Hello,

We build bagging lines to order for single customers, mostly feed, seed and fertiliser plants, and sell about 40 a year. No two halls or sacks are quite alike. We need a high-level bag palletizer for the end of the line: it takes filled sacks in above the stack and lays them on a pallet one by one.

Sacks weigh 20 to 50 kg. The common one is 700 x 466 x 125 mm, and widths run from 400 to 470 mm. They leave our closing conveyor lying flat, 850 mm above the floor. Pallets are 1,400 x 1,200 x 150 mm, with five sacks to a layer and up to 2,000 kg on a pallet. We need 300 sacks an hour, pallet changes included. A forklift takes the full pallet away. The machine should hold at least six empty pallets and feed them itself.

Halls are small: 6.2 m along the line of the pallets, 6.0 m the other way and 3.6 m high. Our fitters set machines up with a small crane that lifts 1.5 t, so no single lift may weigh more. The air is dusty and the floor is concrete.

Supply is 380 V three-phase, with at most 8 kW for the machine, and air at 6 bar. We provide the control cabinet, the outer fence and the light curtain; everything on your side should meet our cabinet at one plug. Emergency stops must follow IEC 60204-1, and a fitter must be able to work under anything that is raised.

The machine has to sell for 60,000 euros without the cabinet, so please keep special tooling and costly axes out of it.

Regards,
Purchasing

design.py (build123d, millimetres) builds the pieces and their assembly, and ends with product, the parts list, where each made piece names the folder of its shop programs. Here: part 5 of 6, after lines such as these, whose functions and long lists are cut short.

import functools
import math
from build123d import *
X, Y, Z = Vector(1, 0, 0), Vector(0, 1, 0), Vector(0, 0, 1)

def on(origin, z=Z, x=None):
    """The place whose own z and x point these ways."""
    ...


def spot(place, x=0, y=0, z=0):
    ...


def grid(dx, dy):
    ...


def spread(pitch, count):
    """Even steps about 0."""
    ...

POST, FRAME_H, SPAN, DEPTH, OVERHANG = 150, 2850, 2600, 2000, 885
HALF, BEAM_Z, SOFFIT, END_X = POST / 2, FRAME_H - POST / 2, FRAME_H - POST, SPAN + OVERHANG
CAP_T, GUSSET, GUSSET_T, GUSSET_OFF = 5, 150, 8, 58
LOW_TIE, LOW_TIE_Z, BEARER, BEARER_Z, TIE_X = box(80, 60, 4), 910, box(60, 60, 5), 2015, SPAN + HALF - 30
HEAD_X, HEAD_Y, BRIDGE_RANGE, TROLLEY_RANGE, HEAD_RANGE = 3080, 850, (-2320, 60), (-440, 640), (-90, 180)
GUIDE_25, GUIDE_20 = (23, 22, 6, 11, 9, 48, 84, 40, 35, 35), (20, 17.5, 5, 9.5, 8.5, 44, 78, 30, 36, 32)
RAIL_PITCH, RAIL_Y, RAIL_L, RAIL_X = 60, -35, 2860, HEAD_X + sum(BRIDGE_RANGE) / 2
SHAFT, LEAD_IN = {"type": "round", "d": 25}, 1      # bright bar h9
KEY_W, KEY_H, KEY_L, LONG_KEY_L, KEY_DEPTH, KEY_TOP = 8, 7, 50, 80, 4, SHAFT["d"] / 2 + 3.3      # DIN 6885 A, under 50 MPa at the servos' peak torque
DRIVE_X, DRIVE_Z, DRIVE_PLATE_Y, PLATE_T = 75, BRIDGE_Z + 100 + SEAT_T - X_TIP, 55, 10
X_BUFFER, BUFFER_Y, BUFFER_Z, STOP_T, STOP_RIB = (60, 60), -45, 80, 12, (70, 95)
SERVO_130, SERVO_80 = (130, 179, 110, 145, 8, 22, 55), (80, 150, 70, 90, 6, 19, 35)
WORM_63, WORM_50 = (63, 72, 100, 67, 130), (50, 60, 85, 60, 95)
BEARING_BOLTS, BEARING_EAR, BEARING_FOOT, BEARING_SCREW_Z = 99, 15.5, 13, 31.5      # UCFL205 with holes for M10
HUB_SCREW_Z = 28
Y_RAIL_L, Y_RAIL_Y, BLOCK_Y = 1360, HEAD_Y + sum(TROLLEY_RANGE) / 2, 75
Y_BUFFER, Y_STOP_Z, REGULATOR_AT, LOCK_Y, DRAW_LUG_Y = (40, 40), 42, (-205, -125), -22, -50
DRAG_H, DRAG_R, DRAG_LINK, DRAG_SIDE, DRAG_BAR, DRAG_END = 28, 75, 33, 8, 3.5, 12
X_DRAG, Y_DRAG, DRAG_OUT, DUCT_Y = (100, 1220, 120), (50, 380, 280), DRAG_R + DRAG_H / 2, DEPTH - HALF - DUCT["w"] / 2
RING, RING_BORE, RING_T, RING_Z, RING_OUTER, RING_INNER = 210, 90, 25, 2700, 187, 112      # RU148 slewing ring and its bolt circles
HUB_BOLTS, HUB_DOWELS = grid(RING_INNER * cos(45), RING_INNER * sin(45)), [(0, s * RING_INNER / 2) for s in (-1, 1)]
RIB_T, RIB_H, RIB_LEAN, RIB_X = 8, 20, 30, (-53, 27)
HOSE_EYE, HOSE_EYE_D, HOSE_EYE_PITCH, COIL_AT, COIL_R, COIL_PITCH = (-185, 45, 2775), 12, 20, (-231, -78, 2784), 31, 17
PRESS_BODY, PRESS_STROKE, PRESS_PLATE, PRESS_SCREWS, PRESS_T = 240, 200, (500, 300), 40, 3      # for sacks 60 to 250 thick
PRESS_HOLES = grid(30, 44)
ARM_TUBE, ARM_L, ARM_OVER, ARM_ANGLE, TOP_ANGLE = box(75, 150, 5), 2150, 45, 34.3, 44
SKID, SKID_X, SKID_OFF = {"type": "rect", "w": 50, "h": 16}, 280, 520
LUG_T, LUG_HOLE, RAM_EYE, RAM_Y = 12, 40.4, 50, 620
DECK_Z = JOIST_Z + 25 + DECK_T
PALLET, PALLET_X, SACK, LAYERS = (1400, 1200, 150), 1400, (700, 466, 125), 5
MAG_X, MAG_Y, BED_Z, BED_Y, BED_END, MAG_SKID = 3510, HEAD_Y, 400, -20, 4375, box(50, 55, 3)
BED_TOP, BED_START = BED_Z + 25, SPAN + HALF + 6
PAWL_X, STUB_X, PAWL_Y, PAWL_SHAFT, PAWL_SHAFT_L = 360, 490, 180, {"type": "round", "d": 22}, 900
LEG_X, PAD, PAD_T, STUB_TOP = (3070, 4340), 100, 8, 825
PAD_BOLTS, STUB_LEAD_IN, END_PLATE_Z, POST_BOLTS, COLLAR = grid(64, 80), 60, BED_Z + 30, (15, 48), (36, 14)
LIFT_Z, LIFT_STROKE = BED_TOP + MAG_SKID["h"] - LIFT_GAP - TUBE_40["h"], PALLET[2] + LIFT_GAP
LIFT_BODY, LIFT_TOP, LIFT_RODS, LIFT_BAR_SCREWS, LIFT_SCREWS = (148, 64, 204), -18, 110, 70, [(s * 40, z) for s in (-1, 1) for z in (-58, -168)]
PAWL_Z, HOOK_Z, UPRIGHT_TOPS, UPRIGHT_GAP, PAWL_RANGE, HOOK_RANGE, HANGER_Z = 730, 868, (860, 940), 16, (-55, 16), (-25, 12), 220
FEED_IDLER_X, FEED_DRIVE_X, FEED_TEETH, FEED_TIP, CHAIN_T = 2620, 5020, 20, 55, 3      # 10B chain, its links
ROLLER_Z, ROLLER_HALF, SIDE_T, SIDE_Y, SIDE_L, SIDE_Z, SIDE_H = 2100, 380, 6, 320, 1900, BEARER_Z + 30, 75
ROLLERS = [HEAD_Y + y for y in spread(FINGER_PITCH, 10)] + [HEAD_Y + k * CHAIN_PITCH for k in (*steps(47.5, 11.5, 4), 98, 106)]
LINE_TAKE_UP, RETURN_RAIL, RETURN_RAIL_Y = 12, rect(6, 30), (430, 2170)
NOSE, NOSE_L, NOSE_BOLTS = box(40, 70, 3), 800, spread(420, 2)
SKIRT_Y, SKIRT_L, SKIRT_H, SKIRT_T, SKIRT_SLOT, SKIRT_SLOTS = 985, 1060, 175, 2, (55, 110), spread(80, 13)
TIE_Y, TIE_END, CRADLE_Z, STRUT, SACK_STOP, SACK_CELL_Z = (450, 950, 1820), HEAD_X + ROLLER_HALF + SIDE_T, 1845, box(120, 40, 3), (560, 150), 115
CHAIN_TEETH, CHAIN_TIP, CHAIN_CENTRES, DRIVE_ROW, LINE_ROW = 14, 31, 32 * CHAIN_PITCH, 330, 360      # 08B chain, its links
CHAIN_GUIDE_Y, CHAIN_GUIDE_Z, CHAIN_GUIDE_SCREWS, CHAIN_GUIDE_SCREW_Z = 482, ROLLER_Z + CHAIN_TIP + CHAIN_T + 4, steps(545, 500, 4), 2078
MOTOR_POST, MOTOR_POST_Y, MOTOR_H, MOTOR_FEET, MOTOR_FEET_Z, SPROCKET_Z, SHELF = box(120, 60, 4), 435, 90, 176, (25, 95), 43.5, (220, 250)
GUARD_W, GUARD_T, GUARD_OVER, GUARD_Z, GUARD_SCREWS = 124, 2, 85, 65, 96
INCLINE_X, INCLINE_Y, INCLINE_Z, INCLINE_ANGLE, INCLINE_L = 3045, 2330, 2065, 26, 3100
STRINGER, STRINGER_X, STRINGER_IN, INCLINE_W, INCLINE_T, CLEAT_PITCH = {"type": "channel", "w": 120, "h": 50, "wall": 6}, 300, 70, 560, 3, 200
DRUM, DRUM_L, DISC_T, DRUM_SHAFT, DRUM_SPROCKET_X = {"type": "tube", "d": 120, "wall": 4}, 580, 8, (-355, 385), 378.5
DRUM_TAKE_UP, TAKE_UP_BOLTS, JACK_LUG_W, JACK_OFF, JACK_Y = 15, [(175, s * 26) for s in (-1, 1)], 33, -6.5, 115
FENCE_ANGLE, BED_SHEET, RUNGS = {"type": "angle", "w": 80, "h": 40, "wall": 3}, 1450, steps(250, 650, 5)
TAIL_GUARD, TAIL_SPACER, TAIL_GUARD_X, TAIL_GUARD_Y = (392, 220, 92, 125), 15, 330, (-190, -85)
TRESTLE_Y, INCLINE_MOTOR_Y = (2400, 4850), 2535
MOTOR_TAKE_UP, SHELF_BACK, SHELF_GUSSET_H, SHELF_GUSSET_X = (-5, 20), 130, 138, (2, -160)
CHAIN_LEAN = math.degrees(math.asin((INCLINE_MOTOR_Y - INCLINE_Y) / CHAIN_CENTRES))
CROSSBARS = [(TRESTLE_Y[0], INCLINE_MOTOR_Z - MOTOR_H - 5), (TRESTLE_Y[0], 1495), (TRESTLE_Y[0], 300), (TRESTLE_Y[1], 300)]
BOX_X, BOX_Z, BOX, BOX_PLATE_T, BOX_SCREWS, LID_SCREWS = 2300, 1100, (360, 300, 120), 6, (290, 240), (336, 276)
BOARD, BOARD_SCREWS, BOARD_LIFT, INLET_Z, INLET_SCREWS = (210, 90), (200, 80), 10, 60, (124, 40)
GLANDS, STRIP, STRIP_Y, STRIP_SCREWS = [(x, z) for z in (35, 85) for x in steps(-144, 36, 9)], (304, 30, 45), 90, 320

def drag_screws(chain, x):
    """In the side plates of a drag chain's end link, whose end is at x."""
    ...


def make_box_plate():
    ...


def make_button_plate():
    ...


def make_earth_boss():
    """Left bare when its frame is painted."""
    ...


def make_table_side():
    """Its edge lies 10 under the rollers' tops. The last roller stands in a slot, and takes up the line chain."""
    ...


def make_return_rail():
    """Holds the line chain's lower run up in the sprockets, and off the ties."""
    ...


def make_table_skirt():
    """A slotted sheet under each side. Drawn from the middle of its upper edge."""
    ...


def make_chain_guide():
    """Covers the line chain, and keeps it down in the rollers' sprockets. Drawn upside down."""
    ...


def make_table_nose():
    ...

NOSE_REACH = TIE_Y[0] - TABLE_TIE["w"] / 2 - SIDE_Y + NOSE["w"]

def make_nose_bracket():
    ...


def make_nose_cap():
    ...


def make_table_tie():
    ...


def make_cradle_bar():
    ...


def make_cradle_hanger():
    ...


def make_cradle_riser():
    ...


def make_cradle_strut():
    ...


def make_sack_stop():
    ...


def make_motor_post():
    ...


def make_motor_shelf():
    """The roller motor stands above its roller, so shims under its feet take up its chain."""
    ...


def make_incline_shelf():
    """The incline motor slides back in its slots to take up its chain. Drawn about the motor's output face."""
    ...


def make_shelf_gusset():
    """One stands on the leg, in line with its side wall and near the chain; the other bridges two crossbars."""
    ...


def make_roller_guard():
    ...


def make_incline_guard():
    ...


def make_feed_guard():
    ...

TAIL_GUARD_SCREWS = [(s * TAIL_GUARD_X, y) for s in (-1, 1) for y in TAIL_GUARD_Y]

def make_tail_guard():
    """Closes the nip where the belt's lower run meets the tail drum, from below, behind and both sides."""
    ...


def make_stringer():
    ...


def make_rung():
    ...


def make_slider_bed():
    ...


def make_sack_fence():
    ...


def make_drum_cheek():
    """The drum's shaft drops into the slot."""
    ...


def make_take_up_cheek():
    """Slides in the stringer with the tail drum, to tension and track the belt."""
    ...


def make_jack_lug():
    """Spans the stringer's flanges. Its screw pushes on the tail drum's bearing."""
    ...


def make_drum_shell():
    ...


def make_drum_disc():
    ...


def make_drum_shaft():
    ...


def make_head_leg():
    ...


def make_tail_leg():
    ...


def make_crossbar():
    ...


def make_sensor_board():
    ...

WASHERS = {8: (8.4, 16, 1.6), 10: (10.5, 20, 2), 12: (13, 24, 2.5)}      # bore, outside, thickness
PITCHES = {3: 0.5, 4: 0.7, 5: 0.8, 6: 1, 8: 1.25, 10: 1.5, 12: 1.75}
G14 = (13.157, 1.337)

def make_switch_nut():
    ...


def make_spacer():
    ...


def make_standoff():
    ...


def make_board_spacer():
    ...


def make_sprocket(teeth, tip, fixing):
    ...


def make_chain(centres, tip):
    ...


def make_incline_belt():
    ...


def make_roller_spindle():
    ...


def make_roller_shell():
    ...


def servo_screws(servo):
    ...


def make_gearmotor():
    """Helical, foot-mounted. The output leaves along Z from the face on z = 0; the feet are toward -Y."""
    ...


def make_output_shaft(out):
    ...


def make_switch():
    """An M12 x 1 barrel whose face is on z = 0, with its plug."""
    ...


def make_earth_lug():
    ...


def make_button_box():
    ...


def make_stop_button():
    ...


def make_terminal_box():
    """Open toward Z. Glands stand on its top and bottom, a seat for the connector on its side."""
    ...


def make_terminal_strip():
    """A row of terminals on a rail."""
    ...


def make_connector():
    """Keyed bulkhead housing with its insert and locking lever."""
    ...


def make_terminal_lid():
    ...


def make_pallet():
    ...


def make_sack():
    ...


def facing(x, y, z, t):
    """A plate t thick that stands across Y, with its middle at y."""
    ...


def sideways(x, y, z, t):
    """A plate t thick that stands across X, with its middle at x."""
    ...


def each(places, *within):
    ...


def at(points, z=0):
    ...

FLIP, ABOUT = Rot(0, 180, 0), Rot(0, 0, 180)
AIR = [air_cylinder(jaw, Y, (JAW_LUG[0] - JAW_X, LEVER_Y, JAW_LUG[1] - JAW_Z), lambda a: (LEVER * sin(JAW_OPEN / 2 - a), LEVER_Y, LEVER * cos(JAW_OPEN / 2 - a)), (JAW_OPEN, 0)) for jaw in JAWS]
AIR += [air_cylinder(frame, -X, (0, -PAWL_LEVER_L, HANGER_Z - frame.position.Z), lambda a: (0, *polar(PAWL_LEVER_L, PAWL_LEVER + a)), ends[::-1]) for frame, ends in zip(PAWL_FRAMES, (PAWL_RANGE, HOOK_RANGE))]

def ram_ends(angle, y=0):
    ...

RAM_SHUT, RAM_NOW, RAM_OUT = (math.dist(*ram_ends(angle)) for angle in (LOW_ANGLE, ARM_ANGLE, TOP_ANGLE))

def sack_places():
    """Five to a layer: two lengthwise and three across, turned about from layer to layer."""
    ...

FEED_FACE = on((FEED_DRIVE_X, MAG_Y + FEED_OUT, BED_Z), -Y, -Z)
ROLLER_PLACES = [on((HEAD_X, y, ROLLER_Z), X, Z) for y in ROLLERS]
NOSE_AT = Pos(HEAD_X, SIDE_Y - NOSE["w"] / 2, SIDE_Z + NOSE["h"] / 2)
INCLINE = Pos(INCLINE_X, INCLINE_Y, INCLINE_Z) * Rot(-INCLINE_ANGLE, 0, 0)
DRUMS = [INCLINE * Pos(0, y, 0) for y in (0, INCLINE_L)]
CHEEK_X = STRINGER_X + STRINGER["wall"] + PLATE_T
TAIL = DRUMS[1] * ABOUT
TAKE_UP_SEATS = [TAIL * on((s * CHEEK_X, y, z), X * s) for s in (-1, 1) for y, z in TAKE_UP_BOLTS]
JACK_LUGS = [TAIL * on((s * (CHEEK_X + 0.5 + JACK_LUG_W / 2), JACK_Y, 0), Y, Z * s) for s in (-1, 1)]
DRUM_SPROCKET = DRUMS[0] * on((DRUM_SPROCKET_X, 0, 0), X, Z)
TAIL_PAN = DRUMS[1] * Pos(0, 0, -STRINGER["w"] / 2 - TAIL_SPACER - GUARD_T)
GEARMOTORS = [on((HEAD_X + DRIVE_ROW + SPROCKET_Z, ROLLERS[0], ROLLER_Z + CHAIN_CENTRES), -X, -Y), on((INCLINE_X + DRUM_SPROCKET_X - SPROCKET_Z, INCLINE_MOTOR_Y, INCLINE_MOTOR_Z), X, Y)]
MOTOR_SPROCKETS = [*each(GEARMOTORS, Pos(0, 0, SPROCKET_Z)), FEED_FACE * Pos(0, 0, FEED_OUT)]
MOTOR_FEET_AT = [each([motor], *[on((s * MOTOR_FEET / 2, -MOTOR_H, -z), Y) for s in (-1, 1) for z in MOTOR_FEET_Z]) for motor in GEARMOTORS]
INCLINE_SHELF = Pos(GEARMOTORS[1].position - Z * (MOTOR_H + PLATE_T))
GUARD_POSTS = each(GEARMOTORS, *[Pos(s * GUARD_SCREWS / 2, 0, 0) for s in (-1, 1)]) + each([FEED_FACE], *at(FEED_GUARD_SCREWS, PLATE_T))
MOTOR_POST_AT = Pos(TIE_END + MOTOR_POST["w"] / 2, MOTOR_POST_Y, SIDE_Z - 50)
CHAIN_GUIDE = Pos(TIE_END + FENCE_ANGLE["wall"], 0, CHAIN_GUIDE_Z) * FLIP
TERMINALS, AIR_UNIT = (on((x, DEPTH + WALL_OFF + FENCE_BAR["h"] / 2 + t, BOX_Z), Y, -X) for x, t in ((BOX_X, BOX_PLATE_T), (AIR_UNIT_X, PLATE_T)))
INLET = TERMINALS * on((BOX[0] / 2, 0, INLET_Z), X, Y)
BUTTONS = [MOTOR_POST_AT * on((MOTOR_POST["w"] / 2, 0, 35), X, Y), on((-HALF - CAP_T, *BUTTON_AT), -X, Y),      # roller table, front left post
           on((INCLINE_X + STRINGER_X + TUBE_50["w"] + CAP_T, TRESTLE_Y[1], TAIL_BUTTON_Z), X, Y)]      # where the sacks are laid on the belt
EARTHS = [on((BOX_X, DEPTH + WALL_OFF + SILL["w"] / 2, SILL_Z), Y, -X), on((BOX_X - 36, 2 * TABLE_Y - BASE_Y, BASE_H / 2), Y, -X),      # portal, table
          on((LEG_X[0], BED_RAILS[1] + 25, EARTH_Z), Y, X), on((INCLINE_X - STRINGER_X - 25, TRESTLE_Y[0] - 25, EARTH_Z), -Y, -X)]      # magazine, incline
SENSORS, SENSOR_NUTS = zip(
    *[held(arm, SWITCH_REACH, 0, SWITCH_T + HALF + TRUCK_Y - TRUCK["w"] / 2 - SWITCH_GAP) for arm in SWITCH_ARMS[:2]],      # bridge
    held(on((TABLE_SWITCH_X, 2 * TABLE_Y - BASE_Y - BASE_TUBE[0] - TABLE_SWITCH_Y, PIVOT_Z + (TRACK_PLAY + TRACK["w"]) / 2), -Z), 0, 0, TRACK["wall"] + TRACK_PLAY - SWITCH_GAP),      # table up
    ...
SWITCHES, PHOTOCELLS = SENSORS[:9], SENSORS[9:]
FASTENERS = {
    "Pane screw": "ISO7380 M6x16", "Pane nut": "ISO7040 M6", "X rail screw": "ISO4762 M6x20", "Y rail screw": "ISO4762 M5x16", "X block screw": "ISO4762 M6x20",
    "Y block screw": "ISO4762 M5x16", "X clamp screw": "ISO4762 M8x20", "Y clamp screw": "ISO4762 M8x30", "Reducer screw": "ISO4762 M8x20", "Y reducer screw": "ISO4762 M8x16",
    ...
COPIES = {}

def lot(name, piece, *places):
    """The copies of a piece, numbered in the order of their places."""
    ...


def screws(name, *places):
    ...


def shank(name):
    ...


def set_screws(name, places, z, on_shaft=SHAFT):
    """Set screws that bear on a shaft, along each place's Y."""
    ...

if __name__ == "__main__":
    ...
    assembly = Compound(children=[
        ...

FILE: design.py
        *lot("Table tie", make_table_tie(), *[Pos(SPAN + HALF, y, SIDE_Z - 20) for y in TIE_Y]),  # Table tie
        *lot("Table side", make_table_side(), *[sideways(HEAD_X + s * (ROLLER_HALF + SIDE_T / 2), 0, SIDE_Z, SIDE_T) for s in (-1, 1)]),  # Table side
        *lot("Table skirt", make_table_skirt(), *[sideways(HEAD_X + s * (ROLLER_HALF + SIDE_T / 2), SKIRT_Y + SKIRT_L / 2, SIDE_Z, SKIRT_T) for s in (-1, 1)]),  # Table skirt
        *lot("Return rail", make_return_rail(), Pos(HEAD_X + ROLLER_HALF - RETURN_RAIL["h"] / 2, 0, ROLLER_Z - CHAIN_TIP - CHAIN_T - 1 - RETURN_RAIL["w"] / 2)),  # Return rail
        *lot("Table nose", make_table_nose(), NOSE_AT),  # Table nose
        *lot("Nose cap", make_nose_cap(), *[NOSE_AT * on((s * NOSE_L / 2, 0, 0), X * s, Y) for s in (-1, 1)]),  # Nose cap
        *lot("Nose bracket", make_nose_bracket(), *[NOSE_AT * Pos(x, (NOSE_REACH - NOSE["w"]) / 2, -NOSE["h"] / 2 - PLATE_T) for x in NOSE_BOLTS]),  # Nose bracket
        *screws("Nose bolt", *[NOSE_AT * Pos(x, 0, NOSE["h"] / 2) for x in NOSE_BOLTS]),  # Nose bolt
        *screws("Nose nut", *[NOSE_AT * Pos(x, 0, -NOSE["h"] / 2 - PLATE_T) * FLIP for x in NOSE_BOLTS]),  # Nose nut
        *lot("Cradle bar", make_cradle_bar(), Pos(TIE_X - 25, TIE_Y[1], CRADLE_Z)),  # Cradle bar
        *lot("Cradle hanger", make_cradle_hanger(), Pos(TIE_X, TIE_Y[1], CRADLE_Z + 25)),  # Cradle hanger
        *lot("Cradle riser", make_cradle_riser(), Pos(TIE_END + 25, TIE_Y[1], CRADLE_Z + 25)),  # Cradle riser
        *lot("Cradle strut", make_cradle_strut(), Pos((TIE_X + TIE_END + 25) / 2, TIE_Y[1], CRADLE_Z + 25)),  # Cradle strut
        *lot("Sack stop", make_sack_stop(), facing(HEAD_X, TIE_Y[0], SIDE_Z + SACK_STOP[1] / 2, SIDE_T)),  # Sack stop
        *lot("Motor post", make_motor_post(), MOTOR_POST_AT),  # Motor post
        *lot("Motor shelf", make_motor_shelf(), GEARMOTORS[0] * on((0, -MOTOR_H - PLATE_T, -SHELF[1] / 2 - 3), Y, -X)),  # Motor shelf
        *lot("Incline shelf", make_incline_shelf(), INCLINE_SHELF),  # Incline shelf
        *lot("Shelf gusset", make_shelf_gusset(), *[INCLINE_SHELF * on((x - GUSSET_T / 2, -SHELF[0] / 2, 0), X, -Z) for x in SHELF_GUSSET_X]),  # Shelf gusset
        *lot("Roller", make_roller_shell(), *ROLLER_PLACES),  # Roller
        *lot("Roller spindle", make_roller_spindle(), *ROLLER_PLACES),  # Roller spindle
        *screws("Roller screw", *each(ROLLER_PLACES, *[on((0, 0, s * (ROLLER_HALF + SIDE_T)), Z * s) for s in (-1, 1)])),  # Roller screw
        *lot("Roller gearmotor", make_gearmotor(), GEARMOTORS[0]),  # Roller gearmotor
        *lot("Roller gearmotor shaft", make_output_shaft(SPROCKET_Z + 6.5), GEARMOTORS[0]),  # Roller gearmotor shaft
        *lot("Incline gearmotor", make_gearmotor(), GEARMOTORS[1]),  # Incline gearmotor
        *lot("Incline gearmotor shaft", make_output_shaft(SPROCKET_Z + 6.5), GEARMOTORS[1]),  # Incline gearmotor shaft
        *screws("Motor screw", *each(MOTOR_FEET_AT[0], Pos(0, 0, 14))),  # Motor screw
        *screws("Motor bolt", *each(MOTOR_FEET_AT[1], Pos(0, 0, 14))),  # Motor bolt
        *screws("Motor washer", *each(MOTOR_FEET_AT[1], Pos(0, 0, -PLATE_T) * FLIP)),  # Motor washer
        *screws("Motor nut", *each(MOTOR_FEET_AT[1], Pos(0, 0, -PLATE_T - WASHERS[10][2]) * FLIP)),  # Motor nut
        *lot("Motor sprocket", make_sprocket(CHAIN_TEETH, CHAIN_TIP, "key"), *MOTOR_SPROCKETS[:2]),  # Motor sprocket
        *set_screws("Sprocket set screw", MOTOR_SPROCKETS, [-14] * 3),  # Sprocket set screw
        *lot("Drive chain", make_chain(CHAIN_CENTRES, CHAIN_TIP), on(MOTOR_SPROCKETS[0].position, X, -Z), on(DRUM_SPROCKET.position, X, MOTOR_SPROCKETS[1].position - DRUM_SPROCKET.position)),  # Drive chain
        *lot("Line chain", make_chain(ROLLERS[-1] - ROLLERS[0], CHAIN_TIP), on((HEAD_X + LINE_ROW, ROLLERS[0], ROLLER_Z), X, Y)),  # Line chain
        *lot("Chain guide", make_chain_guide(), CHAIN_GUIDE),  # Chain guide
        *screws("Chain guide screw", *[CHAIN_GUIDE * on((0, y, CHAIN_GUIDE_Z - CHAIN_GUIDE_SCREW_Z), -X) for y in CHAIN_GUIDE_SCREWS]),  # Chain guide screw
        *lot("Guard standoff", make_standoff(), *GUARD_POSTS),  # Guard standoff
        *lot("Roller guard", make_roller_guard(), GEARMOTORS[0] * on((0, 0, GUARD_Z + GUARD_T), -Z, -X)),  # Roller guard
        *lot("Incline guard", make_incline_guard(), GEARMOTORS[1] * Rot(0, 0, CHAIN_LEAN) * on((0, 0, GUARD_Z + GUARD_T), -Z, X)),  # Incline guard
        *lot("Feed guard", make_feed_guard(), FEED_FACE * on((0, 0, PLATE_T + GUARD_Z + GUARD_T), -Z, -X)),  # Feed guard
        *screws("Guard screw", *each(GUARD_POSTS, Pos(0, 0, GUARD_Z + GUARD_T))),  # Guard screw
        *lot("Head leg", make_head_leg(), *[Pos(INCLINE_X + s * (STRINGER_X + 25), TRESTLE_Y[0], PAD_T) for s in (-1, 1)]),  # Head leg
        *lot("Tail leg", make_tail_leg(), *[Pos(INCLINE_X + s * (STRINGER_X + 25), TRESTLE_Y[1], PAD_T) for s in (-1, 1)]),  # Tail leg
        *lot("Crossbar", make_crossbar(), *[Pos(INCLINE_X, y, z) for y, z in CROSSBARS]),  # Crossbar
        *lot("Stringer", make_stringer(), *[INCLINE * turn * Pos(STRINGER_X, 0, 0) for turn in (Location(), FLIP)]),  # Stringer
        *lot("Rung", make_rung(), *[INCLINE * Pos(0, y, DRUM["d"] / 2 - 23) for y in RUNGS]),  # Rung
        *lot("Slider bed", make_slider_bed(), *[INCLINE * Pos(0, (INCLINE_L + s * BED_SHEET) / 2, DRUM["d"] / 2 - 3) for s in (-1, 1)]),  # Slider bed
        *lot("Sack fence", make_sack_fence(), *[INCLINE * Pos(0, INCLINE_L / 2, STRINGER["w"] / 2) * turn * Pos(STRINGER_X, 0, 0) for turn in (Location(), ABOUT)]),  # Sack fence
        *lot("Drum cheek", make_drum_cheek(), *[DRUMS[0] * sideways(s * (CHEEK_X - PLATE_T / 2), 0, 0, PLATE_T) for s in (-1, 1)]),  # Drum cheek
        *lot("Take-up cheek", make_take_up_cheek(), *[TAIL * sideways(s * (CHEEK_X - PLATE_T / 2), 0, 0, PLATE_T) for s in (-1, 1)]),  # Take-up cheek
        *screws("Take-up washer", *TAKE_UP_SEATS),  # Take-up washer
        *screws("Take-up bolt", *each(TAKE_UP_SEATS, Pos(0, 0, WASHERS[10][2]))),  # Take-up bolt
        *screws("Take-up nut", *each(TAKE_UP_SEATS, Pos(0, 0, STRINGER_X - CHEEK_X) * FLIP)),  # Take-up nut
        *lot("Jack lug", make_jack_lug(), *JACK_LUGS),  # Jack lug
        *screws("Drum jack nut", *each(JACK_LUGS, Pos(0, JACK_OFF, PLATE_T))),  # Drum jack nut
        *screws("Drum jack screw", *each(JACK_LUGS, Pos(0, JACK_OFF, BEARING_BOLTS / 2 + BEARING_EAR + shank("Drum jack screw") - JACK_Y))),  # Drum jack screw
        *lot("Drum shell", make_drum_shell(), *DRUMS),  # Drum shell
        *lot("Drum disc", make_drum_disc(), *each(DRUMS, *[sideways(s * (DRUM_L - DISC_T) / 2, 0, 0, DISC_T) for s in (-1, 1)])),  # Drum disc
        *lot("Drum shaft", make_drum_shaft(), *DRUMS),  # Drum shaft
        *lot("Drum sprocket", make_sprocket(CHAIN_TEETH, CHAIN_TIP, "pin"), DRUM_SPROCKET),  # Drum sprocket
        *lot("Incline belt", make_incline_belt(), INCLINE * on((0, 0, 0), X, Y)),  # Incline belt
        *lot("Tail guard", make_tail_guard(), TAIL_PAN),  # Tail guard
        *lot("Tail guard spacer", make_spacer(), *each([TAIL_PAN], *at(TAIL_GUARD_SCREWS, GUARD_T))),  # Tail guard spacer
        *screws("Tail guard screw", *[TAIL_PAN * p * FLIP for p in at(TAIL_GUARD_SCREWS)]),  # Tail guard screw
        *lot("Proximity switch", make_switch(), *SWITCHES),  # Proximity switch
        *lot("Photocell", make_switch(), *PHOTOCELLS),  # Photocell
        *lot("Switch nut", make_switch_nut(), *SENSOR_NUTS),  # Switch nut
        *lot("Button plate", make_button_plate(), *each(BUTTONS[1:], Pos(0, 0, -CAP_T))),  # Button plate
        *lot("Button box", make_button_box(), *BUTTONS),  # Button box
        *lot("Stop button", make_stop_button(), *each(BUTTONS, Pos(0, 0, 55))),  # Stop button
        *screws("Button screw", *each(BUTTONS, *[Pos(s * 20, 0, 4) for s in (-1, 1)])),  # Button screw
        *lot("Earth boss", make_earth_boss(), *EARTHS),  # Earth boss
        *lot("Earth lug", make_earth_lug(), *each(EARTHS, Pos(0, 0, PLATE_T))),  # Earth lug
        *screws("Earth screw", *each(EARTHS, Pos(0, 0, PLATE_T + 1))),  # Earth screw
        *lot("Box plate", make_box_plate(), TERMINALS * Pos(0, 0, -BOX_PLATE_T)),  # Box plate
        *lot("Terminal box", make_terminal_box(), TERMINALS),  # Terminal box
        *screws("Box screw", *each([TERMINALS], *at(grid(*BOX_SCREWS), 5))),  # Box screw
        *lot("Terminal strip", make_terminal_strip(), *[TERMINALS * Pos(0, s * STRIP_Y, 5) for s in (-1, 1)]),  # Terminal strip
        *screws("Strip screw", *each([TERMINALS], *at(grid(STRIP_SCREWS, 2 * STRIP_Y), 7))),  # Strip screw
        *lot("Supply connector", make_connector(), INLET),  # Supply connector
        *screws("Connector screw", *each([INLET], *at(grid(*INLET_SCREWS), 4))),  # Connector screw
        *lot("Board spacer", make_board_spacer(), *each([TERMINALS], *at(grid(*BOARD_SCREWS), 5))),  # Board spacer
        *lot("Sensor board", make_sensor_board(), TERMINALS * Pos(0, 0, 5 + BOARD_LIFT)),  # Sensor board
        *screws("Board screw", *each([TERMINALS], *at(grid(*BOARD_SCREWS), 6.6 + BOARD_LIFT))),  # Board screw
        *lot("Terminal lid", make_terminal_lid(), TERMINALS * Pos(0, 0, BOX[2])),  # Terminal lid
        *screws("Lid screw", *each([TERMINALS], *at(grid(*LID_SCREWS), BOX[2] + 3))),  # Lid screw
        *lot("Pallet", make_pallet(), Pos(PALLET_X, MAG_Y, DECK_Z + SKID["h"]), *[Pos(MAG_X, MAG_Y, BED_TOP + MAG_SKID["h"] + k * PALLET[2]) for k in (0, 1)]),  # Pallet
        *lot("Sack", make_sack(), *sack_places()),  # Sack
    ])

    def every(*pieces):
        return [f"{name}-{k + 1}" for name in pieces for k in range(len(COPIES[name]))]

    def some(name, first, last=None):
        return [f"{name}-{k}" for k in range(first, (last or first) + 1)]

    def shape(copy):
        name, _, number = copy.rpartition("-")
        return COPIES[name][int(number) - 1]

    def copies(*items):
        """Names of pieces, of single copies, and lists of copies, as one list of copies."""
        return [copy for item in items for copy in (item if isinstance(item, list) else every(item) if item in COPIES else [item])]

    def thread(d, start, way, length, male=False, pitch=None):
        return {"male": male, "d": d, "pitch": pitch or PITCHES[d], "from": list(Vector(start)), "to": list(Vector(start) + way * length)}

    def tapped(d, mouths, way, depth):
        return [thread(d, mouth, way, depth) for mouth in mouths]

    def worm_threads(worm, servo=None):
        sides = [t for s in (-1, 1) for t in tapped(8, [(x, y, s * worm[2] / 2) for x, y in grid(worm[3], worm[3])], Z * -s, 14)]
        return sides + (tapped(servo[4], [(a - worm[0], worm[4], b) for a, b in servo_screws(servo)], -Y, 14) if servo else [])

    def hub_thread(z, r):
        return tapped(6, [(0, r, z)], -Y, r - SHAFT["d"] / 2)

    def drag_threads(chain, run):
        return tapped(4, [(x, y, (2 * run - 3) * DRAG_R - DRAG_H / 2) for x, y in drag_screws(chain, -chain[run])], Z, 12)

    def made(material, finish, *names, **more):
        return {name: {"folder": name.lower().replace(" ", "_").replace("-", "_"), "material": material, "finish": finish, **more} for name in names}

    def bought(what, finish, grams, threads=None, material="steel", **more):
        return {"bought": what, "finish": finish, "material": material, "grams": grams, **({"threads": threads} if threads else {}), **more}

    S235, S355, C45, ALLOY, DC01, STAINLESS = "mild steel S235", "structural steel S355", "steel C45", "alloy steel 42CrMo4", "steel DC01", "stainless steel 304"
    CREAM, ORANGE, BLUE, YELLOW, GREY = "#d9d0bf paint", "#e8641e paint", "#2a62c8 paint", "#f0c41c paint", "#353836 paint"
    BLACK, SILVER, ZINC = "#141414 paint", "#b9bdbd paint", "zinc steel"
    X_GUIDE, Y_GUIDE = f"linear guide HGH25CA, sealed blocks on a {RAIL_L} rail", f"linear guide HGH20CA, sealed blocks on a {Y_RAIL_L} rail"
    X_MOTOR, MOTOR = (f"AC servo motor {size}, 17-bit encoder, spring-applied brake 24 V {hold} Nm" for size, hold in (("130 frame, 1.5 kW 6 Nm 2500 rpm", 8), ("80 frame, 0.75 kW 2.4 Nm 3000 rpm", 3.2)))
    X_WORM, Y_WORM, R_WORM = (f"worm reducer NMRV {size}, {ratio}:1, servo flange, hollow shaft 25" for size, ratio in (("063", 10), ("050", 10), ("050", 50)))
    X_WHEELS, Y_WHEELS, FEED_WHEEL = "toothed idler 8M-48-30 with ball bearings", "toothed idler 8M-40-30 with ball bearings", "idler sprocket 10B-20 with ball bearing"
    SLEWING, FLANGED, LIVE_ROLLER = "sealed crossed roller bearing RU148", "flange bearing UCFL205, holes for M10", "conveyor roller 60 x 760 with ball bearings and double sprocket 08B-14"
    CHECKED, FEED_CHAIN = " and pilot check valves in its ports", "roller chain 10B-1 with an attachment link"
    LIFT_AIR = f"guided air cylinder 50 bore, {LIFT_STROKE} stroke, 6 bar, with throttles, reed switches{CHECKED}"
    X_CARRIER, Y_CARRIER = (f"drag chain {DRAG_H - 2 * DRAG_BAR:g} x {chain[0]} inside, R {DRAG_R}, with end links and strain-relief combs" for chain in (X_DRAG, Y_DRAG))
    JAW_AIR, PAWL_AIR, HOOK_AIR = (f"compact air cylinder 50 bore, {c['stroke']:.0f} stroke, {c['shut']:.0f} between pins, 6 bar, with throttles, reed switches{CHECKED}"
                                   for c in AIR[1:])
    PRESS_AIR, RAM = f"guided air cylinder 32 bore, {PRESS_STROKE} stroke, 6 bar", f"hydraulic cylinder 80/40, {RAM_OUT - RAM_SHUT:.0f} stroke, 160 bar, with burst valve and self-lubricating bronze bushes in its eyes"
    ROLLER_MOTOR, INCLINE_MOTOR = "helical geared motor 380 V 0.75 kW, 10:1, 140 rpm 48 Nm", "helical geared brake motor 380 V 0.75 kW, 20:1, 70 rpm 96 Nm"
    FEED_MOTOR, GUARD_THREADS = "worm geared motor 380 V 0.55 kW, 40:1, 35 rpm 100 Nm", tapped(6, [(s * GUARD_SCREWS / 2, 0, 0) for s in (-1, 1)], -Z, 12)
    E_STOP, ENCLOSURE = "emergency stop station, two NC contacts, 24 V", "steel terminal box IP54 with gasket, cable glands and blanking plugs"
    FINE = dict(male=True, pitch=1)

    pieces = {
        **made(S235, CREAM, "Foot plate", "Post", "Top beam", "End tie", "Side tie", "Beam cap", "Gusset", "Low tie", "Bearer", "Side mid rail", "Rear mid rail", "Side sill", "Rear sill",
               "Mullion", "Rail pad", "Beam stop", "Drive plate", "Idler cheek", "Box plate", "Leg foot", "Bed leg", "Bed rail", "Rail end plate", "Tail rail", "Tail cross", "Tail brace",
               "Upright pad", "Guide stub", "Front upright", "Rear upright", "Table tie", "Table side", "Table nose", "Nose cap", "Cradle bar", "Cradle hanger", "Cradle riser",
               "Cradle strut", "Sack stop", "Motor post", "Motor shelf", "Head leg", "Tail leg", "Crossbar", "Stringer", "Rung", "Sack fence", "Drum cheek", "Guide lug", "Bed cross",
               "Cylinder hanger", "Idler hanger", "Feed motor plate", "Cover post", "Valve plate", "Switch arm", "Button plate", "Chain guide", "Take-up cheek", "Jack lug",
               "Magazine post", "Rear rail pad", "Stop rib", "Pad clamp", "Lift hanger", "Return rail", "Nose bracket", "Incline shelf", "Shelf gusset"),
        **made(S235, "steel", "Earth boss"),
        **made(DC01, CREAM, "Side panel", "Rear panel", "Slider bed", "Table skirt", "Tail guard"),
        **made("acrylic", "clear", "Side pane", "Rear pane"),
        **made(S235, YELLOW, "Fence bar", "Cable duct"),
        **made(DC01, "#d9a41a paint", "Roller guard", "Incline guard"),
        **made(S235, ORANGE, "Truck", "Truck cap", "Clamp seat", "Girder", "Drive girder", "Girder stop", "Switch lug", "Chain bracket", "Cable tray", "Base side", "Rear base side", "Base end", "Rest post", "Rest cap", "Anchor lug",
               "Pack bearer", "Pack plate", "Deck side", "Deck end", "Joist", "Short joist", "Deck plate", "Truck pad", "Girder pad", "Bearing plate", "Clamp cap",
               "Service prop", "Prop fork", "Prop shaft", "Prop handle", "Prop stop"),
        **made(S355, ORANGE, "Base lug", "Deck lug", "Ram top lug", "Ram foot lug", "Scissor arm", "Arm boss", "Centre boss", "Middle beam", "Low beam", "Arm brace", "Base track", "Rear base track", "Deck track"),
        **made(S235, BLUE, "Trolley plate", "Trolley seat", "Column", "Column flange", "Gripper top", "Gripper end", "Press bridge", "Cylinder lug", "Jaw arm", "Jaw lever",
               "Tension seat", "Draw lug", "Head drive plate", "Head dog", "Chain mast", "Gripper ledge", "Gripper rib", "Hose arm"),
        **made(S235, SILVER, "Finger bar"),
        **made(S235, GREY, "Deck skid", "Bed skid", "Back post", "Back top", "Back rail", "Left guide", "Right guide", "Feed track", "Track stop", "Carriage side", "Push beam", "Push bar",
               "Chain dog", "Pawl", "Hook", "Pawl lever", "Track block", "Lift bar", "Lift leg", "Lift tie"),
        **made(DC01, "#75766c paint", "Guide sheet", "Tail cover", "Feed guard"),
        **made(S355, CREAM, "Stub shaft", "Torque tube"),
        **made(S355, ZINC, "Drum shell", "Drum disc", "Drum shaft"),
        **made(C45, "blackened steel", "Trolley shaft", "Head shaft", "Head hub", "Jaw shaft", "Table roller"),
        **made(ALLOY, "blackened steel", "Pawl shaft", "Hook shaft"),      # 42CrMo4 is used as sold, at 30 HRC
        **made(ALLOY, ZINC, "Pivot pin", "Ram pin", "Roller pin"),
        **made(ALLOY, ORANGE, "Centre pin"),
        **made(STAINLESS, "stainless steel", "Jaw plate", "Press plate", "Finger"),
        **made("FR4", "green", "Sensor board"),
        **{name: {"bought": size} for name, size in FASTENERS.items()},
        "X rail": bought(X_GUIDE, "steel", 9180),
        "X block": bought(X_GUIDE, "blackened steel", 510, tapped(6, [(x, y, GUIDE_25[7]) for x, y in grid(*GUIDE_25[8:])], -Z, 9)),
        "Y rail": bought(Y_GUIDE, "steel", 3000),
        "Y block": bought(Y_GUIDE, "blackened steel", 300, tapped(5, [(x, y, GUIDE_20[7]) for x, y in grid(*GUIDE_20[8:])], -Z, 9)),
        "X servo": bought(X_MOTOR, BLACK, 8000), "X servo rotor": bought(X_MOTOR, "steel", 2300),
        "Servo": bought(MOTOR, BLACK, 2800), "Servo rotor": bought(MOTOR, "steel", 800),
        "X reducer": bought(X_WORM, SILVER, 3900, worm_threads(WORM_63, SERVO_130), "aluminium"), "X reducer worm": bought(X_WORM, "steel", 900),
        "X reducer wheel": bought(X_WORM, "steel", 1500, hub_thread(WORM_63[2] / 2 + 8, 20)),
        "Y reducer": bought(Y_WORM, SILVER, 2200, worm_threads(WORM_50, SERVO_80), "aluminium"), "Y reducer worm": bought(Y_WORM, "steel", 500),
        "Y reducer wheel": bought(Y_WORM, "steel", 900, hub_thread(WORM_50[2] / 2 + 8, 20)),
        "Head reducer": bought(R_WORM, SILVER, 2200, worm_threads(WORM_50, SERVO_80), "aluminium"), "Head reducer worm": bought(R_WORM, "steel", 500),
        "Head reducer wheel": bought(R_WORM, "steel", 900, hub_thread(WORM_50[2] / 2 + 8, 20)),
        "X pulley": bought("timing pulley 8M-48-30, bore 25 with keyway", "aluminium", 1200, hub_thread(HUB_SCREW_Z, 22.5), "aluminium"),
        "Y pulley": bought("timing pulley 8M-40-30, bore 25 with keyway", "aluminium", 850, hub_thread(HUB_SCREW_Z, 22.5), "aluminium"),
        "X idler": bought(X_WHEELS, "aluminium", 1100, material="aluminium"), "X idler sleeve": bought(X_WHEELS, "steel", 300),
        "Y idler": bought(Y_WHEELS, "aluminium", 750, material="aluminium"), "Y idler sleeve": bought(Y_WHEELS, "steel", 560),
        "X belt": bought("timing belt HTD 8M-30, steel-corded polyurethane", "#e9e2cc plastic", 1450, material="TPU"),
        "Y belt": bought("timing belt HTD 8M-30, steel-corded polyurethane", "#e9e2cc plastic", 740, material="TPU"),
        "Belt clamp": bought("toothed clamping plate for 8M-30 belts", ORANGE, 190, material="aluminium"),
        **{name: bought(f"cellular polyurethane buffer {d} x {length} on an M8 stud, {joules} J", "black rubber", grams, [thread(8, (0, 0, 0), -Z, 8, male=True)])
           for name, (d, length), joules, grams in (("Bridge buffer", X_BUFFER, 150, 160), ("Buffer", Y_BUFFER, 45, 60))},
        "X drag chain": bought(X_CARRIER, "black plastic", 1500, drag_threads(X_DRAG, 1), "PA6"), "X drag chain loop": bought(X_CARRIER, "black plastic", 400, drag_threads(X_DRAG, 2), "PA6"),
        "Y drag chain": bought(Y_CARRIER, "black plastic", 350, drag_threads(Y_DRAG, 1), "PA6"), "Y drag chain loop": bought(Y_CARRIER, "black plastic", 420, drag_threads(Y_DRAG, 2), "PA6"),
        "Pane washer": bought("large washer ISO 7093 M6", ZINC, 3),
        "Switch nut": {"bought": "ISO4035 M12x1"},
        "Key": bought(f"parallel key DIN 6885 A 8x7x{KEY_L}", "steel", 21), "Long key": bought(f"parallel key DIN 6885 A 8x7x{LONG_KEY_L}", "steel", 34),
        "Dowel": {"bought": "ISO2338 8x20"},
        "Finger pin": bought("spring pin ISO 8752 4x24", "blackened steel", 2, material="spring steel"),
        "Collar": bought("shaft collar DIN 705 A 22", ZINC, 70, tapped(6, [(0, COLLAR[0] / 2, COLLAR[1] / 2)], -Y, (COLLAR[0] - PAWL_SHAFT["d"]) / 2)),
        "Tail guard spacer": bought(f"spacer sleeve 6.4 x 14 x {TAIL_SPACER}", ZINC, 14),
        "Grommet": bought(f"rubber grommet 8 x {HOSE_EYE_D} for a wall of {RIB_T}", "black rubber", 1, material="rubber NBR"),
        "Spring pin": bought("spring pin ISO 8752 6x44", "blackened steel", 6, material="spring steel"),
        "Clevis pin": bought("clevis pin 12 x 26 with groove", ZINC, 30),
        "Clevis clip": {"bought": "DIN6799 9"},
        "Circlip": bought("circlip DIN 471 40x1.75", "blackened steel", 6, material="spring steel", flexible=True),
        "Crescent ring": bought("crescent retaining ring for a 40 shaft, pushed on sideways", "blackened steel", 5, material="spring steel", flexible=True),
        "Slewing outer ring": bought(SLEWING, "blackened steel", 3100),
        "Slewing inner ring": bought(SLEWING, "blackened steel", 1800, tapped(8, [(x, y, 0) for x, y in HUB_BOLTS], Z, RING_T)),
        "Bearing housing": bought(FLANGED, "#1f3f8f paint", 400, material="cast iron"),
        "Bearing insert": bought(FLANGED, "steel", 200, hub_thread(BEARING_SCREW_Z, 18)),
        "Air regulator": bought("air filter regulator G1/4, 10 bar, bulkhead stud", "#6fb4e0 plastic", 260, [thread(12, (0, 0, 0), Z, PLATE_T, **FINE), *[thread(G14[0], way * -19 - Z * 45, way, 10, pitch=G14[1]) for way in (X, -Y)]], "aluminium"),
        "Air unit": bought("air service unit G3/8, 10 bar: lockable shut-off and vent valve, filter, regulator with gauge, monitored safety dump valve 24 V 3 W with soft start, two outlets", SILVER, 1400, material="aluminium"),
        "Valve block": bought("manifold with three bistable 5/2 solenoid valves, 24 V 3 W a coil, silencers and sensor inputs", SILVER, 750, material="aluminium"),
        "Press cylinder": bought(PRESS_AIR, "aluminium", 2300, tapped(8, [(0, s * PRESS_SCREWS / 2, 0) for s in (-1, 1)], -Z, 14), "aluminium"),
        "Press slide": bought(PRESS_AIR, "steel", 1250, tapped(8, [(x, y, -PRESS_BODY - 14) for x, y in PRESS_HOLES], Z, 12)),
        "Jaw cylinder": bought(JAW_AIR, "aluminium", 1050, material="aluminium"), "Jaw cylinder rod": bought(JAW_AIR, "chrome", 400),
        "Pawl cylinder": bought(PAWL_AIR, "aluminium", 1400, material="aluminium"), "Pawl cylinder rod": bought(PAWL_AIR, "chrome", 800),
        "Hook cylinder": bought(HOOK_AIR, "aluminium", 1050, material="aluminium"), "Hook cylinder rod": bought(HOOK_AIR, "chrome", 1050),
        "Lift cylinder": bought(LIFT_AIR, "aluminium", 4200, [t for s in (-1, 1) for t in tapped(8, [(x, s * LIFT_BODY[1] / 2, z) for x, z in LIFT_SCREWS], Y * -s, 14)], "aluminium"),
        "Lift slide": bought(LIFT_AIR, "steel", 3800, tapped(8, [(x, 0, 0) for x in spread(LIFT_BAR_SCREWS, 2)], -Z, 16)),
        "Ram": bought(RAM, "#4a2420 paint", 16000), "Ram rod": bought(RAM, "chrome", 8000), "Ram bush": bought(RAM, "bronze", 105, material="bronze"),
        "Power pack": bought("hydraulic power unit 380 V 2.2 kW, 6 l/min, 160 bar, 12 l tank, with check, relief and 24 V lowering valves", BLACK, 38000),
        "Pivot bush": bought("self-lubricating wrapped bronze bush 40x44x80", "bronze", 170, material="bronze"),
        "Pawl bush": bought("self-lubricating flanged bronze bush 22x25x11.5", "bronze", 14, material="bronze"),

        "Roller bush": bought("self-lubricating wrapped bronze bush 40x44x30", "bronze", 65, material="bronze"),
        "Carriage wheel": bought("sealed cam follower 32 x 14 on a short M12 x 1 stud", "steel", 100, [thread(12, (0, 0, 0), -Z, LUG_T, **FINE)]),
        "Feed idler": bought(FEED_WHEEL, "blackened steel", 500), "Feed idler sleeve": bought(FEED_WHEEL, "steel", 220),
        "Feed gearmotor": bought(FEED_MOTOR, GREY, 12000, worm_threads(WORM_50), "aluminium"), "Feed gearmotor shaft": bought(FEED_MOTOR, "steel", 900),
        "Roller gearmotor": bought(ROLLER_MOTOR, GREY, 15500, GUARD_THREADS, "cast iron"), "Roller gearmotor shaft": bought(ROLLER_MOTOR, "steel", 900),
        "Incline gearmotor": bought(INCLINE_MOTOR, GREY, 18000, GUARD_THREADS, "cast iron"), "Incline gearmotor shaft": bought(INCLINE_MOTOR, "steel", 900),
        "Feed sprocket": bought("sprocket 10B-20, bore 25 with keyway", "blackened steel", 600, hub_thread(-14, 21)),
        "Motor sprocket": bought("sprocket 08B-14, bore 25 with keyway", "blackened steel", 260, hub_thread(-14, 21)),
        "Drum sprocket": bought("sprocket 08B-14, bore 25 with pin hole", "blackened steel", 260),
        "Feed chain": bought(FEED_CHAIN, "blackened steel", 4650), "Chain link": bought(FEED_CHAIN, "blackened steel", 30),
        "Drive chain": bought("roller chain 08B-1", "blackened steel", 690), "Line chain": bought("roller chain 08B-1", "blackened steel", 2600),
        "Roller": bought(LIVE_ROLLER, ZINC, 2600), "Roller spindle": bought(LIVE_ROLLER, ZINC, 1100, [thread(8, (0, 0, s * ROLLER_HALF), Z * -s, 16) for s in (-1, 1)]),
        "Incline belt": bought("cleated polyurethane conveyor belt 560 x 3, spliced in place", "#14492e plastic", 15000, material="TPU"),
        "Guard standoff": bought("hexagon spacer M6 x 65, male and female", ZINC, 42, [thread(6, (0, 0, 0), -Z, 8, male=True), thread(6, (0, 0, GUARD_Z), -Z, 14)]),
        "Board spacer": bought("hexagon spacer M3 x 10, male and female", "brass", 2, [thread(3, (0, 0, 0), -Z, 4, male=True), thread(3, (0, 0, BOARD_LIFT), -Z, 7)], "brass"),
        "Proximity switch": bought("inductive proximity switch M12, 4 mm, PNP 24 V 10 mA, with plug", "#8a2430 plastic", 30, [thread(12, (0, 0, 0), -Z, 55, **FINE)], "brass"),
        "Photocell": bought("diffuse photoelectric switch M12, range set up to 800, PNP 24 V 20 mA, with plug", "black plastic", 30, [thread(12, (0, 0, 0), -Z, 55, **FINE)], "brass"),
        "Button box": bought(E_STOP, "#9a9a98 plastic", 150, material="PC"), "Stop button": bought(E_STOP, "#d8202c plastic", 40, material="PC"),
        "Terminal box": bought(ENCLOSURE, CREAM, 5500, tapped(5, [(x, y, BOX[2]) for x, y in grid(*LID_SCREWS)], -Z, 14) + tapped(3, [(x, y, 5) for x, y in grid(*BOARD_SCREWS)], -Z, 5)
                               + tapped(4, [(BOX[0] / 2, y, INLET_Z + z) for y, z in grid(*INLET_SCREWS)], -X, 7) + tapped(4, [(x, y, 5) for x, y in grid(STRIP_SCREWS, 2 * STRIP_Y)], -Z, 5)),
        "Terminal strip": bought("terminal block strip on a rail, 500 V 24 A, with earth terminals", "#9a9a98 plastic", 500, material="PA6"),
        "Earth lug": bought("crimp ring terminal M6 for 6 mm2", "copper", 3, material="copper"),
        "Supply connector": bought("heavy-duty modular connector, the inlet from the cabinet: 380 V motor leads, earth, 24 V 5 A and signals", SILVER, 450, material="aluminium"),
        "Terminal lid": bought(ENCLOSURE, CREAM, 1700),
        "Pallet": bought("plastic pallet 1400 x 1200 x 150", "#262a6e plastic", 22000, material="HDPE", prop=True),
        "Sack": bought("filled woven sack, 40 kg", "#1c2fb0 plastic", 40000, material="PP", prop=True)}

    # ------------------------------------------------------------ Weldments, each in the order in which it is tacked up
    PORTAL = ["Foot plate", "Post", "Magazine post", "Side sill", "Rear sill", "Low tie", "Fence bar", "Box plate", "Valve plate-2", "Button plate-1", "Earth boss-1", "Side mid rail", "Rear mid rail", "Bearer", "Mullion", "Side panel", "Rear panel", "Gusset",
              "Top beam", "Side tie", "End tie", "Beam cap", "Cable duct", "Rail pad", "Rear rail pad", "Beam stop", "Stop rib", some("Switch arm", 1, 2), "Drive plate", "Idler cheek"]
    BASE = ["Base side", "Rear base side", "Base end", "Base track", "Rear base track", "Rest post", "Rest cap", "Switch lug-3", "Prop stop", "Anchor lug", "Pack bearer", "Pack plate", "Base lug", "Earth boss-2"]
    INNER_ARMS = [some("Scissor arm", 1, 2), "Middle beam", "Arm brace", "Ram top lug", some("Arm boss", 1, 6)]
    OUTER_ARMS = [some("Scissor arm", 3, 4), "Low beam", "Ram foot lug", some("Arm boss", 7, 10), "Centre boss"]
    DECK = ["Deck track", "Deck side", "Deck end", "Joist", "Short joist", "Deck lug", *every("Deck plate"), "Deck skid"]
    PROP_FRAME = ["Service prop", "Prop fork", "Prop shaft", "Prop handle"]
    BED = [some("Leg foot", 1, 6), "Bed leg", "Earth boss-3", "Bed rail", "Rail end plate", "Bed cross", "Switch arm-4", "Tail rail", "Tail cross", "Tail brace", "Idler hanger", "Feed motor plate", "Cylinder hanger", "Valve plate-1",
           "Lift hanger", "Bed skid", "Feed track", "Back post", "Back rail", "Back top", "Right guide", "Cover post", "Tail cover"]
    GUIDES = ["Guide lug", "Left guide", "Guide sheet"]
    STANDS = [[f"Upright pad-{k + 1}", posts] for k, posts in enumerate([some(f"{side} upright", j, j + 1) for side in ("Front", "Rear") for j in (1, 3)] + every("Guide stub"))]
    LIFT_FRAME = ["Lift bar", "Lift leg", "Lift tie"]
    PUSHER = ["Carriage side", "Chain dog", "Push beam", "Push bar"]
    ROLLER_FRAME = ["Cradle bar", "Cradle hanger", "Cradle strut", "Cradle riser", "Table skirt", "Table tie", "Nose bracket", "Table side", "Switch arm-3", "Return rail", "Sack stop", "Motor post", "Motor shelf"]
    NOSE_TUBE = ["Table nose", "Nose cap"]
    TRESTLES = [some("Leg foot", 7, 10), "Head leg", "Tail leg", "Earth boss-4", "Button plate-2", "Crossbar", "Shelf gusset", "Incline shelf"]
    INCLINE_FRAME = ["Stringer", "Rung", *every("Slider bed"), "Sack fence", "Drum cheek", "Jack lug"]
    BRIDGE = ["Girder stop", "Chain bracket", "Girder pad", "Truck pad", "Girder", "Drive girder", some("Switch lug", 1, 2), "Cable tray", "Truck", "Truck cap", "Bearing plate", "Clamp seat"]
    TROLLEY_FRAME = ["Head dog-2", "Column flange", "Column", "Trolley plate", "Trolley seat", "Draw lug"]
    GRIPPER = ["Gripper end", "Gripper ledge", "Gripper rib", "Press bridge", "Cylinder lug", "Hose arm", "Gripper top", "Head dog-1"]
    CROSS_SHAFT = ["Torque tube", "Stub shaft"]
    SIDES, DRUM_NAMES, AIR_NAMES = ("right", "left"), ("head drum", "tail drum"), ("right jaw", "left jaw", "pawls", "hooks")

    def share(k, *names):
        """The k-th half of the copies of each piece."""
        return [copy for name in names for copy in every(name)[k * len(COPIES[name]) // 2:(k + 1) * len(COPIES[name]) // 2]]

    def drum(k):
        return [share(k, name) for name in ("Drum shaft", "Drum disc", "Drum shell")]

    def bearings(first, last):
        return some("Bearing insert", first, last) + some("Bearing set screw", first, last)

    CYLINDERS = [("Jaw cylinder-1", "Jaw cylinder rod-1"), ("Jaw cylinder-2", "Jaw cylinder rod-2"), ("Pawl cylinder-1", "Pawl cylinder rod-1"), ("Hook cylinder-1", "Hook cylinder rod-1")]
    moving = {
        "cross shaft": copies(*CROSS_SHAFT, "X pulley", "X reducer wheel", "Reducer set screw-1", some("Key", 1, 2), "Long key-1", some("Pulley set screw", 1, 2), bearings(1, 1)),
        "X rotor": copies("X servo rotor", "X reducer worm"), "front idler": ["X idler-1"], "rear idler": ["X idler-2"],
        "bridge": copies(*BRIDGE, "X block", "X block screw", "Clamp cap", "X clamp screw", "Buffer", "Y rail", "Y rail screw", "Y reducer", "Y reducer screw",
                         "Servo-1", some("Servo screw", 1, 4), "Y idler sleeve", "Y idler axle", "Axle nut-4", "Y belt", some("Proximity switch", 7, 8), some("Switch nut", 7, 8),
                         "Bearing housing-10", some("Bearing bolt", 19, 20), "X drag chain loop", "Y drag chain", some("Drag chain screw", 3, 6)),
        "trolley shaft": copies("Trolley shaft", "Y pulley", "Y reducer wheel", "Reducer set screw-2", "Key-3", "Long key-2", "Pulley set screw-3", bearings(10, 10)),
        "Y rotor": copies("Servo rotor-1", "Y reducer worm"), "trolley idler": ["Y idler-1"],
        "trolley": copies(*TROLLEY_FRAME, "Y block", "Y block screw", "Belt clamp", "Y clamp screw", "Air regulator", "Head reducer", some("Reducer screw", 5, 8), "Servo-2",
                          some("Servo screw", 5, 8), "Slewing outer ring", "Ring screw", "Proximity switch-9", "Switch nut-9", "Tension seat", "Seat lock washer", "Seat lock screw",
                          "Draw screw", "Head drive plate", "Head drive screw", "Chain mast", "Mast screw", "Y drag chain loop", some("Drag chain screw", 7, 8)),
        "head rotor": copies("Servo rotor-2", "Head reducer worm"),
        "head": copies(*GRIPPER, "Grommet", "Slewing inner ring", "Head hub", "Hub set screw", "Dowel", "Head shaft", some("Long key", 3, 4), "Head reducer wheel", "Reducer set screw-3", "Hub screw", "Press cylinder", "Press screw",
                       "Valve block-1", some("Valve screw", 1, 2), some("Bearing housing", 2, 5), some("Bearing bolt", 3, 10)),
        "press": copies("Press slide", "Press plate", "Press plate screw"),
        **{f"{side} jaw": share(k, "Jaw shaft", "Jaw arm", "Jaw lever", "Finger bar", "Jaw plate", "Jaw plate washer", "Jaw plate screw", "Finger", "Finger pin")
           + some("Spring pin", 3 * k + 1, 3 * k + 3) + bearings(2 * k + 2, 2 * k + 3) for k, side in enumerate(SIDES)},
        "pawls": copies("Pawl shaft", "Pawl", "Pawl lever-1", some("Spring pin", 7, 9), share(0, "Collar", "Collar set screw")),
        "hooks": copies("Hook shaft", "Hook", "Pawl lever-2", some("Spring pin", 10, 12), share(1, "Collar", "Collar set screw")),
        "stack lift": copies(*LIFT_FRAME, "Lift slide", "Lift bar screw"), "props": copies(*PROP_FRAME),
        **{f"{name} {part}": [CYLINDERS[k][j], f"Clevis pin-{2 * k + j + 1}", f"Clevis clip-{2 * k + j + 1}"] for k, name in enumerate(AIR_NAMES) for j, part in enumerate(("barrel", "rod"))},
        "inner arms": copies(*INNER_ARMS, some("Pivot bush", 1, 6), some("Ram pin", 3, 4), some("Circlip", 7, 8), some("Pin screw", 7, 8)),
        "outer arms": copies(*OUTER_ARMS, some("Pivot bush", 7, 12), "Centre pin", "Keeper screw", some("Ram pin", 1, 2), some("Circlip", 5, 6), some("Pin screw", 5, 6)),
        "deck": copies(*DECK, some("Pivot pin", 3, 4), some("Circlip", 3, 4), some("Pin screw", 3, 4), "Pallet-1", "Sack"), "next pallet": ["Pallet-2"], "spare pallet": ["Pallet-3"],
        **{f"table roller {k}": [f"Roller pin-{k}", f"Table roller-{k}", f"Roller bush-{k}", f"Crescent ring-{k}", f"Crescent ring-{k + 4}"] for k in (1, 2, 3, 4)},
        **{f"ram {k} {part}": [f"{piece}-{k}", f"Ram bush-{k + j}"] for k in (1, 2) for part, piece, j in (("barrel", "Ram", 0), ("rod", "Ram rod", 2))},
        "pusher": copies(*PUSHER, "Carriage wheel", "Chain link", "Dog bolt", "Dog nut"), "feed shaft": copies("Feed gearmotor shaft", "Feed sprocket", "Sprocket set screw-3"), "feed idler": ["Feed idler-1"],
        **{f"{name.lower()} drive": [f"{name} gearmotor shaft-1", f"Motor sprocket-{k}", f"Sprocket set screw-{k}"] for k, name in ((1, "Roller"), (2, "Incline"))},
        **{f"roller {k + 1}": [copy] for k, copy in enumerate(every("Roller"))},
        "head drum": copies(*drum(0), "Drum sprocket", "Spring pin-13", bearings(6, 7)), "tail drum": copies(*drum(1), bearings(8, 9))}
    bodies = {"frame": [copy for copy in every(*COPIES) if not any(copy in body for body in moving.values())], **moving}

    @functools.cache
    def bounds(copy):
        b = shape(copy).bounding_box(optimal=False)
        return list(zip(b.min, b.max))

    def touch(a, b, gap=0.3):
        """Whether two copies meet on more than an edge."""
        shared = sorted(min(p[1], q[1]) - max(p[0], q[0]) for p, q in zip(bounds(a), bounds(b)))
        return shared[0] > -gap and shared[1] > gap and shape(a).distance_to(shape(b)) < gap

    def joined(how, these, those):
        return [[a, b, how] for a in copies(these) for b in copies(*those) if touch(a, b)]

    def welded(*items):
        """A seam wherever two pieces of a weldment meet."""
        parts = copies(*items)
        return [join for k, copy in enumerate(parts) for join in joined("weld", copy, parts[:k])]

    joins = [
        *welded(*PORTAL, *GUIDES, *ROLLER_FRAME), *welded(*BED), *welded(*TRESTLES, *INCLINE_FRAME), *welded(*BASE), *welded(*INNER_ARMS), *welded(*OUTER_ARMS), *welded(*DECK), *welded(*PUSHER),
        *welded(*BRIDGE), *welded(*TROLLEY_FRAME), *welded(*GRIPPER), *welded(*CROSS_SHAFT), *welded("Jaw arm", "Finger bar"), *welded(*drum(0)), *welded(*drum(1)),
        *welded(*PROP_FRAME), *welded(*LIFT_FRAME), *welded(*NOSE_TUBE), *[join for stand in STANDS for join in welded(*stand)],
        *joined("press", "Roller bush", ["Table roller"]), *joined("press", "Ram bush", ["Ram", "Ram rod"]), *joined("press", "Finger pin", ["Finger", "Finger bar"]), *joined("press", "Dowel", ["Head hub"]),
        *joined("press", "Pivot bush", ["Arm boss", "Centre boss"]), *joined("press", "Pawl bush", ["Front upright", "Rear upright"]),
        *joined("press", "Spring pin", ["Jaw shaft", "Jaw arm", "Jaw lever", "Pawl shaft", "Hook shaft", "Pawl", "Hook", "Pawl lever", "Drum shaft", "Drum sprocket"]),
        *joined("press", every("Key", "Long key"), ["Stub shaft", "Trolley shaft", "Head shaft"]),
        *joined("snap", "Circlip", ["Pivot pin", "Ram pin"]), *joined("snap", "Crescent ring", ["Roller pin"]), *joined("snap", "Clevis clip", ["Clevis pin"]),
        *joined("rests", "Pallet-1", ["Deck skid"]), *[join for k in range(LAYERS) for join in joined("rests", some("Sack", 5 * k + 1, 5 * k + 5), [some("Sack", 5 * k - 4, 5 * k) if k else "Pallet-1"])]]

    # ------------------------------------------------------------ Joints
    def joint(kind, name, base, place, axis, travel=None, moves=None, **more):
        at = place.position if isinstance(place, Location) else Vector(place)
        return {"name": name, "type": kind, "on": base, "moves": moves or name, "at": list(at), "axis": list(axis.normalized()), **({"range": list(travel)} if travel else {}), **more}

    hinge, slide = functools.partial(joint, "hinge"), functools.partial(joint, "slide")

    def axis_of(place):
        return spot(place, z=1) - place.position

    def pinned(a, b, at, axis, **more):
        return {"between": [a, b], "at": list(Vector(at)), "axis": list(axis), **more}

    RAM_RANGE = (RAM_SHUT - RAM_NOW, RAM_OUT - RAM_NOW)
    LOWERED = math.dist(*ram_ends(ARM_ANGLE - 6)) - RAM_NOW      # the stack clears the fingers
    OVER_PALLET = {"table": LOWERED, "bridge": PALLET_X - HEAD_X}
    PALLET_GAP = MAG_X - PALLET_X - PALLET[0] - 10      # the next pallet slides until it meets the full one
    TABLE_DOWN, RETRACTED = {"table": RAM_RANGE[0]}, {"pawls": PAWL_RANGE[0], "hooks": HOOK_RANGE[0]}
